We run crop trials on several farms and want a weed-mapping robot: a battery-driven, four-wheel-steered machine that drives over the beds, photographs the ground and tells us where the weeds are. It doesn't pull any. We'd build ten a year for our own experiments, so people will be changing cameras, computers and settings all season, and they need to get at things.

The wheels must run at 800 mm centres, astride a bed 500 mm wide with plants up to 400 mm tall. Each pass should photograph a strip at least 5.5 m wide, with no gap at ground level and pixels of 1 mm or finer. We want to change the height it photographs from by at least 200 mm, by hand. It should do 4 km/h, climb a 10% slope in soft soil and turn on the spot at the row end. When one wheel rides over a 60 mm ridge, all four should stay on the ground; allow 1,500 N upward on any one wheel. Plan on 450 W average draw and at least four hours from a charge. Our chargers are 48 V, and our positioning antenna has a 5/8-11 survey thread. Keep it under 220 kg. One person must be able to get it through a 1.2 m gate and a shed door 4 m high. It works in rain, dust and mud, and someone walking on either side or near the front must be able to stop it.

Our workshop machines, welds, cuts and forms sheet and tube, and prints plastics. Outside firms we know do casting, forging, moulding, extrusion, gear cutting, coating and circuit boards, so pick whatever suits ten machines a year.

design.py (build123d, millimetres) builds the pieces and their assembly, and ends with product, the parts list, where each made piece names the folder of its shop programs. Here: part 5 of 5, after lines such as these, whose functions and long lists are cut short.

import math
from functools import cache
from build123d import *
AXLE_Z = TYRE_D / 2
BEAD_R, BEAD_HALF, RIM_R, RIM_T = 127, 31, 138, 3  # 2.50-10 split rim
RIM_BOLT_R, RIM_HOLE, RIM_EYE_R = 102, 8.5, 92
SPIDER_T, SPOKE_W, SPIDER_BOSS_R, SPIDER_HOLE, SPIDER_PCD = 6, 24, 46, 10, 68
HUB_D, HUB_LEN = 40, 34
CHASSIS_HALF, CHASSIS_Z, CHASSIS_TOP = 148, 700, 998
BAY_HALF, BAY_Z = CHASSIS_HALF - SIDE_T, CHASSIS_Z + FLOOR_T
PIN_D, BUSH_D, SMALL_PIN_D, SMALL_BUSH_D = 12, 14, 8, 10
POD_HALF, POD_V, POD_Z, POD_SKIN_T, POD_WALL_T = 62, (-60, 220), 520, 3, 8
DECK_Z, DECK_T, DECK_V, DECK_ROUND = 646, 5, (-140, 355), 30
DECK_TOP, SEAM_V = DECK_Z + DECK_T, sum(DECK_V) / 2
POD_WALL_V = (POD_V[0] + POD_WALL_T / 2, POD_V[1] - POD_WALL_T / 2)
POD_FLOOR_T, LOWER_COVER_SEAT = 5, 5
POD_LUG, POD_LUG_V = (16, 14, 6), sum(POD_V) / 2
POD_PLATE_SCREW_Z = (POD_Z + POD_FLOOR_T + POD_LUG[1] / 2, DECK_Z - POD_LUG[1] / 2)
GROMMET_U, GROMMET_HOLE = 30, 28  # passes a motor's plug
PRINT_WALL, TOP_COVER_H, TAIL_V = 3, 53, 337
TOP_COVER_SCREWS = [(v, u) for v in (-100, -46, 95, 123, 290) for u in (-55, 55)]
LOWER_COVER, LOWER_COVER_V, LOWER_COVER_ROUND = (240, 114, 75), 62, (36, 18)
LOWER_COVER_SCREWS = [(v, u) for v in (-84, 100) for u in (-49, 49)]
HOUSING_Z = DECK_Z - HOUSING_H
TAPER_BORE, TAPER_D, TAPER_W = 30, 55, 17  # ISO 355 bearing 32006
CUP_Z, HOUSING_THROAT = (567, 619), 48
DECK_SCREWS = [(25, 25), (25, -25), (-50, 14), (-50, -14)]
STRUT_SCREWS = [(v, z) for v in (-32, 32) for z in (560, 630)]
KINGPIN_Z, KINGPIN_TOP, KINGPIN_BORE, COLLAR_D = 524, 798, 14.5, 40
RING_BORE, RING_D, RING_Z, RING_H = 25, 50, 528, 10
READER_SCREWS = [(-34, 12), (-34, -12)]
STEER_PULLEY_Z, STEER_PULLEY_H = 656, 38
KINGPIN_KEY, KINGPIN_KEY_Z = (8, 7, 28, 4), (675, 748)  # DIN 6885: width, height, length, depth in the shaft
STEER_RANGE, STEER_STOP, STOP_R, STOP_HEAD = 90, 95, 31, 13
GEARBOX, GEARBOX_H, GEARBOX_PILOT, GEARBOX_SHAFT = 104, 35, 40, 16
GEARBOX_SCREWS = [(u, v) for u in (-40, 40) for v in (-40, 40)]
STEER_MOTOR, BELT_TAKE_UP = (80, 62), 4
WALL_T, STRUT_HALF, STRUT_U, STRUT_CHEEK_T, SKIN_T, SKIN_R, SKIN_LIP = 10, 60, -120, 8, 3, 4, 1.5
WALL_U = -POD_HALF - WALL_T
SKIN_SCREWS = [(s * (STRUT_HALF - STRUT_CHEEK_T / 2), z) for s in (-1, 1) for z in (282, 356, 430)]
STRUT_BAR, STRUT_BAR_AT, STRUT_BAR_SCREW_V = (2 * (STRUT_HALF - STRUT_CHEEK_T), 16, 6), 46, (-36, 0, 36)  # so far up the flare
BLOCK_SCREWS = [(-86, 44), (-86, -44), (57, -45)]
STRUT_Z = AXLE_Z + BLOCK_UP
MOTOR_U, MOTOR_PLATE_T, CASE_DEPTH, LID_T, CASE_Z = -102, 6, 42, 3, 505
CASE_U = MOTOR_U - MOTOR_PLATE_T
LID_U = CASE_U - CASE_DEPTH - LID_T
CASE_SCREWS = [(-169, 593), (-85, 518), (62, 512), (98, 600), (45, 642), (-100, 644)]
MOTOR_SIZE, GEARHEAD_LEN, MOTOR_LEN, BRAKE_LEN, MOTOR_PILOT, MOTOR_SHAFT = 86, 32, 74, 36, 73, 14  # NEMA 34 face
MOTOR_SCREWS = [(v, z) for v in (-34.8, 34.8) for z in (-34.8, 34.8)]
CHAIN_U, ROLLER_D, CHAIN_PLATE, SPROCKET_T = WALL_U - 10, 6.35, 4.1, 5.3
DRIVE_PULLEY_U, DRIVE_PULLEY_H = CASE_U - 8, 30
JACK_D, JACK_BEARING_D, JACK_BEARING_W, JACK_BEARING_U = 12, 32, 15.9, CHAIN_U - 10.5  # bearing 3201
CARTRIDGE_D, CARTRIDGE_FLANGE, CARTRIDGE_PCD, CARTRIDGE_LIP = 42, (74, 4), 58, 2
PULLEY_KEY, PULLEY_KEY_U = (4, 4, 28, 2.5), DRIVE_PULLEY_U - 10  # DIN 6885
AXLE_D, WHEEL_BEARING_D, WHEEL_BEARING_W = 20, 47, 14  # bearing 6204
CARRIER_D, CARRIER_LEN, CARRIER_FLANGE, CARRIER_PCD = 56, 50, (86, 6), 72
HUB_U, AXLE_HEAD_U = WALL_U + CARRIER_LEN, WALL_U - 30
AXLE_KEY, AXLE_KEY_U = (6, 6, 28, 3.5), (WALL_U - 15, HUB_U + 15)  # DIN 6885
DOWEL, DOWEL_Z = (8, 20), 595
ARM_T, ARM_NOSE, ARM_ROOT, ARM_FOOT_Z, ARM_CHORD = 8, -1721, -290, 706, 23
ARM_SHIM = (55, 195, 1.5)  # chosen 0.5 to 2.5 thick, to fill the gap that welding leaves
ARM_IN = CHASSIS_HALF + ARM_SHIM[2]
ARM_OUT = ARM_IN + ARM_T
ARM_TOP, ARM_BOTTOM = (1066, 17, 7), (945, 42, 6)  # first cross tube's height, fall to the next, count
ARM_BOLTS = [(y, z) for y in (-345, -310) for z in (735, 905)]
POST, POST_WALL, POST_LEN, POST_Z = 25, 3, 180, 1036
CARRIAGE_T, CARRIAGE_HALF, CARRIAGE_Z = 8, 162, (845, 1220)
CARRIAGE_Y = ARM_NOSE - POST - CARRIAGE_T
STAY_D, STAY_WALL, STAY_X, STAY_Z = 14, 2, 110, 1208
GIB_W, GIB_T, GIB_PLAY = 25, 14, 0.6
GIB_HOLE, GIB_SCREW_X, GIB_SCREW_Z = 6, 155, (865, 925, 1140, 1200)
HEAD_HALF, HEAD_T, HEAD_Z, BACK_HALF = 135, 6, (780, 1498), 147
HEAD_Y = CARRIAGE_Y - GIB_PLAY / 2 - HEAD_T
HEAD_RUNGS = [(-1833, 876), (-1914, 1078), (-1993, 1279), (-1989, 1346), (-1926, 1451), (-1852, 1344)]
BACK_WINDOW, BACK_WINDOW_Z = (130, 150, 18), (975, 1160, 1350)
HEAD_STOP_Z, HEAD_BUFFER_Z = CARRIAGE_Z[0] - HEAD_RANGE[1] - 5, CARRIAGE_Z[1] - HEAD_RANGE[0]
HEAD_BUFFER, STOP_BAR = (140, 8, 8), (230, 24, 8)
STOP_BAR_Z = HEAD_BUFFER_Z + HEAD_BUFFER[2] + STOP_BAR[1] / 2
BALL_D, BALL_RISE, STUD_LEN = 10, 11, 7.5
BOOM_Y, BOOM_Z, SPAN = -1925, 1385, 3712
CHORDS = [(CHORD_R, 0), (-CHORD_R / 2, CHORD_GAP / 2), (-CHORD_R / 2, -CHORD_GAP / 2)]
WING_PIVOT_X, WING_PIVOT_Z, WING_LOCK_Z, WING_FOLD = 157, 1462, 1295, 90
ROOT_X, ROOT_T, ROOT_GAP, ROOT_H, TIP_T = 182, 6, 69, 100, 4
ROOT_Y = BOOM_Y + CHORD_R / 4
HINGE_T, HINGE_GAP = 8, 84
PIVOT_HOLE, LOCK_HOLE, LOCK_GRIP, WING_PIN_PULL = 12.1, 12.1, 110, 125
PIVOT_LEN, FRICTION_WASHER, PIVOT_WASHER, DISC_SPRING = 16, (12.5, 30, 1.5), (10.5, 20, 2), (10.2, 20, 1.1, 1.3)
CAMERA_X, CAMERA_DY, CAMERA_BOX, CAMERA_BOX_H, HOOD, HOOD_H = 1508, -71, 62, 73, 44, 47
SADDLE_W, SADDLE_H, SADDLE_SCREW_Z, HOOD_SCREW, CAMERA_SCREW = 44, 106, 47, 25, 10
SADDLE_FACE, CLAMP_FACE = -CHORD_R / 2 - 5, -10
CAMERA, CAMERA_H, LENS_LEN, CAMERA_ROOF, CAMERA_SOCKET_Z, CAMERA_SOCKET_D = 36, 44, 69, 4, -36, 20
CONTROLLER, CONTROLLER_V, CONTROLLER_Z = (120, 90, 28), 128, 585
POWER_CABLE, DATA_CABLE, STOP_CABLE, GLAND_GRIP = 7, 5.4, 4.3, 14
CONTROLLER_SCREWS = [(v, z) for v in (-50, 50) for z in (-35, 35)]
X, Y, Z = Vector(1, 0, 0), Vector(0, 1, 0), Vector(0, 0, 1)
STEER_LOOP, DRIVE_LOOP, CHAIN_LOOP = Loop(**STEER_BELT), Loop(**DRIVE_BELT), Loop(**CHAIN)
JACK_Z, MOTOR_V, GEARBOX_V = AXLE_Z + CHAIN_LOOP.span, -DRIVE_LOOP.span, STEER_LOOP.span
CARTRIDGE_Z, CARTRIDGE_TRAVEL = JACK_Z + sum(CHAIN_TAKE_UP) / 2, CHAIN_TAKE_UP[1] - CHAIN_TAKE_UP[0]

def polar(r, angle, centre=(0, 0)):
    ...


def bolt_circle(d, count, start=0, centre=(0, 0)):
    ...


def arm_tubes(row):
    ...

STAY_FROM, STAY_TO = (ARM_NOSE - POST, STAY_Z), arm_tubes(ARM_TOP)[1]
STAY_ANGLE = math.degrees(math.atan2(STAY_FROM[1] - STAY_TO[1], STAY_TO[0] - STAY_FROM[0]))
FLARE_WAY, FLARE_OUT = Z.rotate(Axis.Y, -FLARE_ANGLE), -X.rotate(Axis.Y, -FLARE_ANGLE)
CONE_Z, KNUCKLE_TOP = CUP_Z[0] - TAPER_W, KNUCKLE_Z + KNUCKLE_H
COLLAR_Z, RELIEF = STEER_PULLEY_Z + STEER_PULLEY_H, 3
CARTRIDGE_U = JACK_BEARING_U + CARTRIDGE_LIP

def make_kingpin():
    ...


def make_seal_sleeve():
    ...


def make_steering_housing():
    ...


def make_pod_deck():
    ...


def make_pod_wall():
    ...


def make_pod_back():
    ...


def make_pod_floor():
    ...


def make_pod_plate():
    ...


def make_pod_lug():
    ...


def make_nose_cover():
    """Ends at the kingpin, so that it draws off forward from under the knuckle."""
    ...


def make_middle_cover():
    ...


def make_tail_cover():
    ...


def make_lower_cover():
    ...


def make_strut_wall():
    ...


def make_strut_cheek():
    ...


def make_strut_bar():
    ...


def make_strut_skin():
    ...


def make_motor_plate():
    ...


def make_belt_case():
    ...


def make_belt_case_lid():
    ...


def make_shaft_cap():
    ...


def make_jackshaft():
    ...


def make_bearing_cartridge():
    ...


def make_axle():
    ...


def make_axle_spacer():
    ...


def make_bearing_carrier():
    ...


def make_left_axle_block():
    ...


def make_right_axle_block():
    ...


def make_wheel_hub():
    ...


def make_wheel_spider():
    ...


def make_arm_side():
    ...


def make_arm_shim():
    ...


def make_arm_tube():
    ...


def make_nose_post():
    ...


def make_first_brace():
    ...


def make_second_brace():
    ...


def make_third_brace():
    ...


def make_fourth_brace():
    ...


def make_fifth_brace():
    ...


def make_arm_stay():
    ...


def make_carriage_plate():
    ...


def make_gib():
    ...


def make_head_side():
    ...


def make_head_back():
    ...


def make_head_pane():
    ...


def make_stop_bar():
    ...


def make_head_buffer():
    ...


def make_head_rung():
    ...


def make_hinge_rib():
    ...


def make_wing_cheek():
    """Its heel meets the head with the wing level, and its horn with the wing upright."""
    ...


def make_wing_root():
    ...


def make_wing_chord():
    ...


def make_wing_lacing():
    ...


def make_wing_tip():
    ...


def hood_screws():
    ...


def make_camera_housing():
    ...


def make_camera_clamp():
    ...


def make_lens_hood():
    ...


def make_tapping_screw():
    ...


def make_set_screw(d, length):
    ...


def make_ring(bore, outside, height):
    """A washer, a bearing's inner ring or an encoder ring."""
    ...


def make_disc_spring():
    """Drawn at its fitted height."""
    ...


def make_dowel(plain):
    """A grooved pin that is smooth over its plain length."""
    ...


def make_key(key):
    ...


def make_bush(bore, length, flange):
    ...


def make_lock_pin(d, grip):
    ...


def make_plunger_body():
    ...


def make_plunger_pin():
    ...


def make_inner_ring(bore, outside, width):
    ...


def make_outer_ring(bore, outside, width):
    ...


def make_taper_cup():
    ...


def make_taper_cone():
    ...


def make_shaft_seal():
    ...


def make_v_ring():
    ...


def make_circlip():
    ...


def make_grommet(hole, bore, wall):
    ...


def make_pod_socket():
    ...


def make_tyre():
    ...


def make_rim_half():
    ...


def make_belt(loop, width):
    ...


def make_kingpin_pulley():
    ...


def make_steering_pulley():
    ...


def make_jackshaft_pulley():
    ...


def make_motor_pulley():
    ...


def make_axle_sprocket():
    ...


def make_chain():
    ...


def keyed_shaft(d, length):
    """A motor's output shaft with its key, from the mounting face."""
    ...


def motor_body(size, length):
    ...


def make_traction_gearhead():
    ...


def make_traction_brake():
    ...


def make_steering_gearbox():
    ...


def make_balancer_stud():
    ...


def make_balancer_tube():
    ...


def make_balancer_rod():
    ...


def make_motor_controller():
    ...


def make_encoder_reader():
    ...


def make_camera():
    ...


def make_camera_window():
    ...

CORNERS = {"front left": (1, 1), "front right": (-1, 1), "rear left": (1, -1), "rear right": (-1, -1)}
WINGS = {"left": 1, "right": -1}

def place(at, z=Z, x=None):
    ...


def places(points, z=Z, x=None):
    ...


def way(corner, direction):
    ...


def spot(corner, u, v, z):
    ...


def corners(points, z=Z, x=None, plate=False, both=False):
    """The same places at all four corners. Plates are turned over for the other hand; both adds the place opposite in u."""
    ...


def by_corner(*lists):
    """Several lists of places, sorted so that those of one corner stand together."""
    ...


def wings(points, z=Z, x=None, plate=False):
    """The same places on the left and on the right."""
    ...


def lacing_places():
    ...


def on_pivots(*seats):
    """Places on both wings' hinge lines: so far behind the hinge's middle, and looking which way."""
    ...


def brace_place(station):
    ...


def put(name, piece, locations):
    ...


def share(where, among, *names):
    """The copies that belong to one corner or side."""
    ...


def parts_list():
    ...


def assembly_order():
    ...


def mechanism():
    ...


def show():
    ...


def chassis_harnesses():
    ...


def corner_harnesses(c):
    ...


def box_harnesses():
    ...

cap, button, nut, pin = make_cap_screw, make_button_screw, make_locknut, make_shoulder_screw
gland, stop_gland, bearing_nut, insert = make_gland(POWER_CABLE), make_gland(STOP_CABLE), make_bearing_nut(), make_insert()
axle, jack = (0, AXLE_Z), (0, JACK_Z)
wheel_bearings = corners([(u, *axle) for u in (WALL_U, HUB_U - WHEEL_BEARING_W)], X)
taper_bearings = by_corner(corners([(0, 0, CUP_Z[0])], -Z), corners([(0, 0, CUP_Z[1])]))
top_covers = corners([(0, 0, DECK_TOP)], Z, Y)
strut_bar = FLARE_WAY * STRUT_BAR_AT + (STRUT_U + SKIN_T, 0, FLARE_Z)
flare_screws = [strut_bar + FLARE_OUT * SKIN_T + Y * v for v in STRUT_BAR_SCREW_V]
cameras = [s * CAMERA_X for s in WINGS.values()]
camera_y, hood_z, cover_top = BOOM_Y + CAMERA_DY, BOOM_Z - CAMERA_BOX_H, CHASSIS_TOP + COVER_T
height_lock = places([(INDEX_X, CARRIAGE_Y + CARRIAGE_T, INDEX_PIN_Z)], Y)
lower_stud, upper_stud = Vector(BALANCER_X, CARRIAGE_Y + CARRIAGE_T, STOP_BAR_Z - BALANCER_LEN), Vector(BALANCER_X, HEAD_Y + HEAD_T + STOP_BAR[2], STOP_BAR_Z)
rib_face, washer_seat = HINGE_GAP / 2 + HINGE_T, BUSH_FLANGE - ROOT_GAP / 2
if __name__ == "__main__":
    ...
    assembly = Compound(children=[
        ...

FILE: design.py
        *put("Kingpin", make_kingpin(), corners([(0, 0, KINGPIN_Z)], Z, Y)),  # Kingpin
        *put("Kingpin key", make_key(KINGPIN_KEY), corners([(0, TAPER_BORE / 2 - KINGPIN_KEY[3], z) for z in KINGPIN_KEY_Z], Z, Y)),  # Kingpin key
        *put("Kingpin nut", bearing_nut, corners([(0, 0, KNUCKLE_TOP)])),  # Kingpin nut
        *put("Pod socket", make_pod_socket(), corners([(0, 0, KINGPIN_TOP)])),  # Pod socket
        *put("Kingpin pulley", make_kingpin_pulley(), corners([(0, 0, STEER_PULLEY_Z)], Z, Y)),  # Kingpin pulley
        *put("Steering stop screw", cap(8, 16), corners([(-STOP_R, 0, STEER_PULLEY_Z)], -Z)),  # Steering stop screw
        *put("Seal sleeve", make_seal_sleeve(), corners([(0, 0, CUP_Z[1] + TAPER_W)])),  # Seal sleeve
        *put("Shaft seal", make_shaft_seal(), corners([(0, 0, DECK_Z - 1)])),  # Shaft seal
        *put("Steering bearing cup", make_taper_cup(), taper_bearings),  # Steering bearing cup
        *put("Steering bearing cone", make_taper_cone(), taper_bearings),  # Steering bearing cone
        *put("Bearing nut", bearing_nut, corners([(0, 0, CONE_Z)], -Z)),  # Bearing nut
        *put("Encoder ring", make_ring(RING_BORE, RING_D, RING_H), corners([(0, 0, RING_Z)])),  # Encoder ring
        *put("Encoder reader", make_encoder_reader(), corners([(0, 0, HOUSING_Z)])),  # Encoder reader
        *put("Reader screw", cap(4, 25), corners([(*p, RING_Z) for p in READER_SCREWS], -Z)),  # Reader screw
        *put("Steering housing", make_steering_housing(), corners([(0, 0, HOUSING_Z)])),  # Steering housing
        *put("Deck screw", button(6, 16), corners([(*p, DECK_TOP) for p in DECK_SCREWS])),  # Deck screw
        *put("Steering gearbox", make_steering_gearbox(), corners([(0, GEARBOX_V, DECK_Z)])),  # Steering gearbox
        *put("Steering motor", motor_body(*STEER_MOTOR), corners([(0, GEARBOX_V, DECK_Z - GEARBOX_H)])),  # Steering motor
        *put("Steering motor encoder", motor_body(STEER_MOTOR[0], 12), corners([(0, GEARBOX_V, DECK_Z - GEARBOX_H - STEER_MOTOR[1])])),  # Steering motor encoder
        *put("Steering output shaft", keyed_shaft(GEARBOX_SHAFT, COLLAR_Z - DECK_Z), corners([(0, GEARBOX_V, DECK_Z)], Z, Y)),  # Steering output shaft
        *put("Gearbox screw", button(6, 16), corners([(u, GEARBOX_V + v, DECK_TOP) for u, v in GEARBOX_SCREWS])),  # Gearbox screw
        *put("Steering pulley", make_steering_pulley(), corners([(0, GEARBOX_V, STEER_PULLEY_Z)], Z, Y)),  # Steering pulley
        *put("Steering set screw", make_set_screw(5, 10), corners([(0, GEARBOX_V - GEARBOX_SHAFT / 2 - 10, STEER_PULLEY_Z + STEER_PULLEY_H / 2)], -Y)),  # Steering set screw
        *put("Steering belt", make_belt(STEER_LOOP, 30), corners([(0, 0, STEER_PULLEY_Z + STEER_PULLEY_H / 2)], Z, Y)),  # Steering belt

        *put("Pod deck", make_pod_deck(), corners([(0, 0, DECK_Z + DECK_T / 2)], plate=True)),  # Pod deck
        *put("Pod wall", make_pod_wall(), corners([(0, v, DECK_Z) for v in POD_WALL_V], -Y, plate=True)),  # Pod wall
        *put("Grommet", make_grommet(GROMMET_HOLE, POWER_CABLE, POD_WALL_T), corners([(GROMMET_U, v, JACK_Z) for v in POD_WALL_V], Y)),  # Grommet
        *put("Pod back", make_pod_back(), corners([(POD_SKIN_T / 2 - POD_HALF, CONTROLLER_V, CONTROLLER_Z)], X, Y, plate=True)),  # Pod back
        *put("Pod floor", make_pod_floor(), corners([(0, 0, POD_Z + POD_FLOOR_T / 2)], plate=True)),  # Pod floor
        *put("Pod plate", make_pod_plate(), corners([(POD_HALF - POD_SKIN_T / 2, 0, DECK_Z)], X, Y, plate=True)),  # Pod plate
        *put("Pod lug", make_pod_lug(), corners([(POD_HALF - POD_SKIN_T - POD_LUG[2] / 2, POD_LUG_V, z) for z in POD_PLATE_SCREW_Z], X, Y, plate=True)),  # Pod lug
        *put("Pod plate screw", button(4, 10), corners([(POD_HALF, v, z) for v in (*POD_WALL_V, POD_LUG_V) for z in POD_PLATE_SCREW_Z], X)),  # Pod plate screw
        *put("Motor controller", make_motor_controller(), corners([(POD_SKIN_T - POD_HALF, CONTROLLER_V, CONTROLLER_Z)], X)),  # Motor controller
        *put("Controller screw", button(4, 10), corners([(-POD_HALF, CONTROLLER_V + v, CONTROLLER_Z + z) for v, z in CONTROLLER_SCREWS], -X)),  # Controller screw
        *put("Nose cover", make_nose_cover(), top_covers),  # Nose cover
        *put("Middle cover", make_middle_cover(), top_covers),  # Middle cover
        *put("Tail cover", make_tail_cover(), top_covers),  # Tail cover
        *put("Collar seal", make_v_ring(), corners([(0, 0, DECK_TOP + TOP_COVER_H)])),  # Collar seal
        *put("Top cover screw", cap(4, 55), corners([(u, v, DECK_TOP + TOP_COVER_H - 4) for v, u in TOP_COVER_SCREWS])),  # Top cover screw
        *put("Lower cover", make_lower_cover(), corners([(0, LOWER_COVER_V, POD_Z)], Z, Y)),  # Lower cover
        *put("Lower cover screw", button(4, 10), corners([(u, LOWER_COVER_V + v, POD_Z - LOWER_COVER_SEAT) for v, u in LOWER_COVER_SCREWS], -Z)),  # Lower cover screw

        *put("Strut wall", make_strut_wall(), places([spot(c, WALL_U + WALL_T / 2, *axle) for c in CORNERS], X, Y)),  # Strut wall
        *put("Strut cheek", make_strut_cheek(), corners([(WALL_U, s * (STRUT_HALF - STRUT_CHEEK_T / 2), STRUT_Z) for s in (-1, 1)], -Y, plate=True)),  # Strut cheek
        *put("Strut skin", make_strut_skin(), corners([(STRUT_U + SKIN_T, 0, STRUT_Z)])),  # Strut skin
        *put("Strut bar", make_strut_bar(), corners([strut_bar - FLARE_OUT * STRUT_BAR[2] / 2], FLARE_OUT, Y)),  # Strut bar
        *put("Skin screw", button(4, 10), by_corner(corners([(STRUT_U, *p) for p in SKIN_SCREWS], -X), corners(flare_screws, FLARE_OUT, Y))),  # Skin screw
        *put("Motor plate", make_motor_plate(), corners([(MOTOR_U - MOTOR_PLATE_T / 2, *jack)], X, Y, plate=True)),  # Motor plate
        *put("Strut screw", button(8, 25), corners([(WALL_U, *p) for p in STRUT_SCREWS], -X)),  # Strut screw
        *put("Strut dowel", make_dowel(WALL_T), corners([(WALL_U, 0, DOWEL_Z)], X)),  # Strut dowel
        *put("Belt case", make_belt_case(), corners([(CASE_U - CASE_DEPTH / 2, *jack)], X, Y, plate=True)),  # Belt case
        *put("Belt case lid", make_belt_case_lid(), corners([(LID_U + LID_T / 2, *jack)], X, Y, plate=True)),  # Belt case lid
        *put("Belt case screw", cap(4, 50), corners([(LID_U, *p) for p in CASE_SCREWS], -X)),  # Belt case screw
        *put("Shaft cap", make_shaft_cap(), corners([(LID_U + LID_T, 0, CARTRIDGE_Z)], -X)),  # Shaft cap
        *put("Traction gearhead", make_traction_gearhead(), corners([(MOTOR_U, MOTOR_V, JACK_Z)], -X)),  # Traction gearhead
        *put("Traction motor", motor_body(MOTOR_SIZE, MOTOR_LEN), corners([(MOTOR_U + GEARHEAD_LEN, MOTOR_V, JACK_Z)], -X)),  # Traction motor
        *put("Traction brake and encoder", make_traction_brake(), corners([(MOTOR_U + GEARHEAD_LEN + MOTOR_LEN, MOTOR_V, JACK_Z)], X)),  # Traction brake and encoder
        *put("Traction rotor", keyed_shaft(MOTOR_SHAFT, MOTOR_U - DRIVE_PULLEY_U + DRIVE_PULLEY_H), corners([(MOTOR_U, MOTOR_V, JACK_Z)], -X, -Y)),  # Traction rotor
        *put("Motor screw", button(5, 16), corners([(CASE_U, MOTOR_V + v, JACK_Z + z) for v, z in MOTOR_SCREWS], -X)),  # Motor screw
        *put("Motor pulley", make_motor_pulley(), corners([(DRIVE_PULLEY_U, MOTOR_V, JACK_Z)], -X, -Y)),  # Motor pulley
        *put("Motor set screw", make_set_screw(4, 4), corners([(DRIVE_PULLEY_U - DRIVE_PULLEY_H / 2, MOTOR_V + MOTOR_SHAFT / 2 + 4, JACK_Z)], Y)),  # Motor set screw
        *put("Drive belt", make_belt(DRIVE_LOOP, 25), corners([(DRIVE_PULLEY_U - DRIVE_PULLEY_H / 2, *jack)], X, -Y)),  # Drive belt
        *put("Jackshaft", make_jackshaft(), corners([(JACK_BEARING_U, *jack)], -X)),  # Jackshaft
        *put("Pulley key", make_key(PULLEY_KEY), corners([(PULLEY_KEY_U, 0, JACK_Z + JACK_D / 2 - PULLEY_KEY[3])], -X)),  # Pulley key
        *put("Jackshaft pulley", make_jackshaft_pulley(), corners([(DRIVE_PULLEY_U, *jack)], -X)),  # Jackshaft pulley
        *put("Jackshaft washer", make_ring(10.5, 20, 2), corners([(DRIVE_PULLEY_U - DRIVE_PULLEY_H, *jack)], -X)),  # Jackshaft washer
        *put("Jackshaft nut", nut(10), corners([(DRIVE_PULLEY_U - DRIVE_PULLEY_H - 2, *jack)], -X)),  # Jackshaft nut
        *put("Jackshaft bearing inner", make_inner_ring(JACK_D, JACK_BEARING_D, JACK_BEARING_W), corners([(JACK_BEARING_U, *jack)], -X)),  # Jackshaft bearing inner
        *put("Jackshaft bearing outer", make_outer_ring(JACK_D, JACK_BEARING_D, JACK_BEARING_W), corners([(JACK_BEARING_U, *jack)], -X)),  # Jackshaft bearing outer
        *put("Circlip", make_circlip(), corners([(JACK_BEARING_U - JACK_BEARING_W - 0.05, *jack)], -X)),  # Circlip
        *put("Bearing cartridge", make_bearing_cartridge(), corners([(CARTRIDGE_U, *jack)], -X)),  # Bearing cartridge
        *put("Cartridge screw", button(6, 10), corners([(CASE_U - CARTRIDGE_FLANGE[1], *p) for p in bolt_circle(CARTRIDGE_PCD, 4, 45, (0, CARTRIDGE_Z))], -X)),  # Cartridge screw
        *put("Chain", make_chain(), corners([(CHAIN_U, *axle)], X)),  # Chain
        *put("Axle sprocket", make_axle_sprocket(), corners([(CHAIN_U, *axle)], X)),  # Axle sprocket
        *put("Axle", make_axle(), corners([(AXLE_HEAD_U, *axle)], X)),  # Axle
        *put("Axle key", make_key(AXLE_KEY), corners([(u, 0, AXLE_Z + AXLE_D / 2 - AXLE_KEY[3]) for u in AXLE_KEY_U], X)),  # Axle key
        *put("Axle spacer", make_axle_spacer(), corners([(WALL_U + WHEEL_BEARING_W, *axle)], X)),  # Axle spacer
        *put("Wheel bearing inner", make_inner_ring(AXLE_D, WHEEL_BEARING_D, WHEEL_BEARING_W), wheel_bearings),  # Wheel bearing inner
        *put("Wheel bearing outer", make_outer_ring(AXLE_D, WHEEL_BEARING_D, WHEEL_BEARING_W), wheel_bearings),  # Wheel bearing outer
        *put("Bearing carrier", make_bearing_carrier(), corners([(WALL_U, *axle)], X)),  # Bearing carrier
        *put("Carrier screw", button(6, 14), corners([(CARRIER_FLANGE[1] - POD_HALF, *p) for p in bolt_circle(CARRIER_PCD, 4, 45, axle)], X)),  # Carrier screw
        *put("Left axle block", make_left_axle_block(), places([spot(c, WALL_U, *axle) for c in CORNERS if "left" in c], X, Y)),  # Left axle block
        *put("Right axle block", make_right_axle_block(), places([spot(c, WALL_U, *axle) for c in CORNERS if "right" in c], X, Y)),  # Right axle block
        *put("Axle block screw", button(5, 16), [place(spot(c, -POD_HALF, *axle) + (0, y, z), way(c, X)) for c in CORNERS for y, z in BLOCK_SCREWS]),  # Axle block screw

        *put("Wheel hub", make_wheel_hub(), corners([(HUB_U, *axle)], X)),  # Wheel hub
        *put("Wheel spider", make_wheel_spider(), corners([(-RIM_T - SPIDER_T / 2, *axle)], X)),  # Wheel spider
        *put("Rim half", make_rim_half(), corners([(0, *axle)], X, both=True)),  # Rim half
        *put("Spider screw", button(8, 25), corners([(RIM_T, *p) for p in bolt_circle(2 * RIM_BOLT_R, 4, 45, axle)], X)),  # Spider screw
        *put("Spider nut", nut(8), corners([(-RIM_T - SPIDER_T, *p) for p in bolt_circle(2 * RIM_BOLT_R, 4, 45, axle)], -X)),  # Spider nut
        *put("Rim screw", button(8, 20), corners([(RIM_T, *p) for p in bolt_circle(2 * RIM_BOLT_R, 4, 0, axle)], X)),  # Rim screw
        *put("Rim nut", nut(8), corners([(-RIM_T, *p) for p in bolt_circle(2 * RIM_BOLT_R, 4, 0, axle)], -X)),  # Rim nut
        *put("Tyre", make_tyre(), corners([(0, *axle)], X)),  # Tyre
        *put("Axle washer", make_ring(17, 30, 3), corners([(HUB_U + HUB_LEN, *axle)], X)),  # Axle washer
        *put("Axle nut", nut(16), corners([(HUB_U + HUB_LEN + 3, *axle)], X)),  # Axle nut

        *put("Arm side", make_arm_side(), wings([(ARM_IN + ARM_T / 2, ARM_ROOT, ARM_FOOT_Z)], X, Y, plate=True)),  # Arm side
        *put("Arm shim", make_arm_shim(), wings([(CHASSIS_HALF + ARM_SHIM[2] / 2, ARM_ROOT, ARM_FOOT_Z)], X, Y, plate=True)),  # Arm shim
        *put("Arm screw", cap(8, 30), wings([(ARM_OUT, *p) for p in ARM_BOLTS], X)),  # Arm screw
        *put("Arm nut", nut(8), wings([(BAY_HALF, *p) for p in ARM_BOLTS], -X)),  # Arm nut
        *put("Arm tube", make_arm_tube(), places([(-ARM_OUT, *p) for p in arm_tubes(ARM_TOP) + arm_tubes(ARM_BOTTOM)], X)),  # Arm tube
        *put("First brace", make_first_brace(), brace_place(1)),  # First brace
        *put("Second brace", make_second_brace(), brace_place(2)),  # Second brace
        *put("Third brace", make_third_brace(), brace_place(3)),  # Third brace
        *put("Fourth brace", make_fourth_brace(), brace_place(4)),  # Fourth brace
        *put("Fifth brace", make_fifth_brace(), brace_place(5)),  # Fifth brace
        *put("Nose post", make_nose_post(), wings([(CARRIAGE_HALF - POST / 2, ARM_NOSE - POST / 2, POST_Z - POST_LEN / 2)])),  # Nose post
        *put("Arm stay", make_arm_stay(), wings([(STAY_X, *STAY_FROM)], (0, *polar(1, -STAY_ANGLE)), (0, *polar(1, 90 - STAY_ANGLE)))),  # Arm stay
        *put("Carriage plate", make_carriage_plate(), places([(0, CARRIAGE_Y + CARRIAGE_T / 2, CARRIAGE_Z[0])], -Y)),  # Carriage plate
        *put("Gib", make_gib(), [place((s * CARRIAGE_HALF, CARRIAGE_Y, sum(CARRIAGE_Z) / 2), Y, -s * Z) for s in WINGS.values()]),  # Gib
        *put("Gib screw", button(5, 20), wings([(GIB_SCREW_X, CARRIAGE_Y - GIB_T, z) for z in GIB_SCREW_Z], -Y)),  # Gib screw
        *put("Height lock body", make_plunger_body(), height_lock),  # Height lock body
        *put("Height lock pin", make_plunger_pin(), height_lock),  # Height lock pin

        *put("Head back", make_head_back(), places([(0, HEAD_Y + HEAD_T / 2, HEAD_Z[0])], -Y)),  # Head back
        *put("Head side", make_head_side(), wings([(HEAD_HALF - HEAD_T / 2, HEAD_Y, HEAD_Z[0])], X, Y, plate=True)),  # Head side
        *put("Head rung", make_head_rung(), places([(-HEAD_HALF, *p) for p in HEAD_RUNGS], X)),  # Head rung
        *put("Head pane", make_head_pane(), places([(0, HEAD_Y + HEAD_T / 2, z) for z in BACK_WINDOW_Z], -Y)),  # Head pane
        *put("Stop bar", make_stop_bar(), places([(0, HEAD_Y + HEAD_T + STOP_BAR[2] / 2, STOP_BAR_Z)], -Y)),  # Stop bar
        *put("Head buffer", make_head_buffer(), places([(0, HEAD_Y + HEAD_T + HEAD_BUFFER[1] / 2, HEAD_BUFFER_Z)])),  # Head buffer
        *put("Balancer stud", make_balancer_stud(), places([lower_stud, upper_stud], Y)),  # Balancer stud
        *put("Balancer rod", make_balancer_rod(), [place(lower_stud + Y * BALL_RISE, upper_stud - lower_stud) * Rot(0, 0, -90)]),  # Balancer rod
        *put("Balancer tube", make_balancer_tube(), [place(upper_stud + Y * BALL_RISE, lower_stud - upper_stud) * Rot(0, 0, 90)]),  # Balancer tube
        *put("Head stop screw", cap(6, 16), places([(0, HEAD_Y + HEAD_T, HEAD_STOP_Z)], Y)),  # Head stop screw
        *put("Head stop nut", nut(6), places([(0, HEAD_Y, HEAD_STOP_Z)], -Y)),  # Head stop nut
        *put("Hinge rib", make_hinge_rib(), wings([(WING_PIVOT_X, ROOT_Y + s * (HINGE_GAP + HINGE_T) / 2, WING_PIVOT_Z) for s in (-1, 1)], -Y, plate=True)),  # Hinge rib
        *put("Wing pivot", pin(PIN_D, PIVOT_LEN), on_pivots((-rib_face, -Y), (rib_face, Y))),  # Wing pivot
        *put("Friction washer", make_ring(*FRICTION_WASHER), on_pivots((-HINGE_GAP / 2, Y))),  # Friction washer
        *put("Pivot washer", make_ring(*PIVOT_WASHER), on_pivots((washer_seat, Y))),  # Pivot washer
        *put("Disc spring", make_disc_spring(), on_pivots((washer_seat + PIVOT_WASHER[2], Y))),  # Disc spring
        *put("Wing pivot nut", nut(10), on_pivots((washer_seat + PIVOT_WASHER[2] + DISC_SPRING[3], Y), (rib_face - PIVOT_LEN, -Y))),  # Wing pivot nut
        *put("Wing lock pin", make_lock_pin(PIN_D, LOCK_GRIP), wings([(WING_PIVOT_X, ROOT_Y - HINGE_GAP / 2 - HINGE_T, WING_LOCK_Z)], -Y)),  # Wing lock pin

        *put("Wing cheek", make_wing_cheek(), wings([(WING_PIVOT_X, ROOT_Y + s * (ROOT_GAP + ROOT_T) / 2, WING_PIVOT_Z) for s in (-1, 1)], -Y, plate=True)),  # Wing cheek
        *put("Wing bush", make_bush(PIN_D, 6, 20), on_pivots((-ROOT_GAP / 2, Y), (ROOT_GAP / 2 + ROOT_T, Y))),  # Wing bush
        *put("Wing root", make_wing_root(), wings([(ROOT_X - ROOT_T / 2, ROOT_Y, BOOM_Z)], X, Y, plate=True)),  # Wing root
        *put("Wing chord", make_wing_chord(), wings([(ROOT_X, BOOM_Y + y, BOOM_Z + z) for y, z in CHORDS], X)),  # Wing chord
        *put("Wing lacing", make_wing_lacing(), lacing_places()),  # Wing lacing
        *put("Wing tip", make_wing_tip(), wings([((SPAN - TIP_T) / 2, BOOM_Y, BOOM_Z)], X, Y, plate=True)),  # Wing tip
        *put("Camera housing", make_camera_housing(), places([(x, BOOM_Y, BOOM_Z) for x in cameras])),  # Camera housing
        *put("Saddle insert", insert, wings([(CAMERA_X, BOOM_Y + SADDLE_FACE, BOOM_Z - SADDLE_SCREW_Z)], Y)),  # Saddle insert
        *put("Camera clamp", make_camera_clamp(), places([(x, BOOM_Y, BOOM_Z) for x in cameras])),  # Camera clamp
        *put("Clamp screw", cap(4, 20), wings([(CAMERA_X, BOOM_Y + CLAMP_FACE, BOOM_Z - SADDLE_SCREW_Z)], Y)),  # Clamp screw
        *put("Saddle screw", cap(4, 40), wings([(CAMERA_X, camera_y + CAMERA_BOX / 2, BOOM_Z + SADDLE_SCREW_Z)], -Y)),  # Saddle screw
        *put("Saddle nut", nut(4), wings([(CAMERA_X, BOOM_Y + CLAMP_FACE, BOOM_Z + SADDLE_SCREW_Z)], Y)),  # Saddle nut
        *put("Camera", make_camera(), places([(x, camera_y, BOOM_Z - CAMERA_ROOF) for x in cameras])),  # Camera
        *put("Camera screw", button(4, 10), wings([(CAMERA_X + s * CAMERA_SCREW, camera_y, BOOM_Z) for s in (-1, 1)])),  # Camera screw
        *put("Lens hood", make_lens_hood(), places([(x, camera_y, hood_z) for x in cameras])),  # Lens hood
        *put("Camera window", make_camera_window(), places([(x, camera_y, hood_z - HOOD_H) for x in cameras])),  # Camera window
        *put("Hood screw", make_tapping_screw(), wings([(CAMERA_X + x, camera_y + y, hood_z - PRINT_WALL) for x, y in hood_screws()], -Z)),  # Hood screw
    ])

    product = {
        "name": "Four-wheel-steered weed-mapping field robot",
        "yearly": 10,
        "pieces": parts_list(),
        **mechanism(),
        "rolls": {"along": [0, -1, 0], "wheels": [[f"{c} wheel", *share(c, CORNERS, "Tyre")] for c in CORNERS]},
        "order": assembly_order(),
        "tolerances": {"together": [["Knuckle block", "Knuckle cheek"]]},  # dowel holes are reamed with the cheeks screwed on and their pivot holes in line
        "harnesses": [*chassis_harnesses(), *box_harnesses(), *[loom for c in CORNERS for loom in corner_harnesses(c)]],
        "show": show(),
        "spec": {"grams": 176000, "size": [SPAN, 3020, HEAD_Z[1]], "volts": 48, "watts": 450, "run_hours": 4, "use": "outdoor",
                 "loads": [{"on": "Tyre-1", "newtons": 1500, "way": Z, "at": spot("front left", 0, 0, 0)}]},
    }
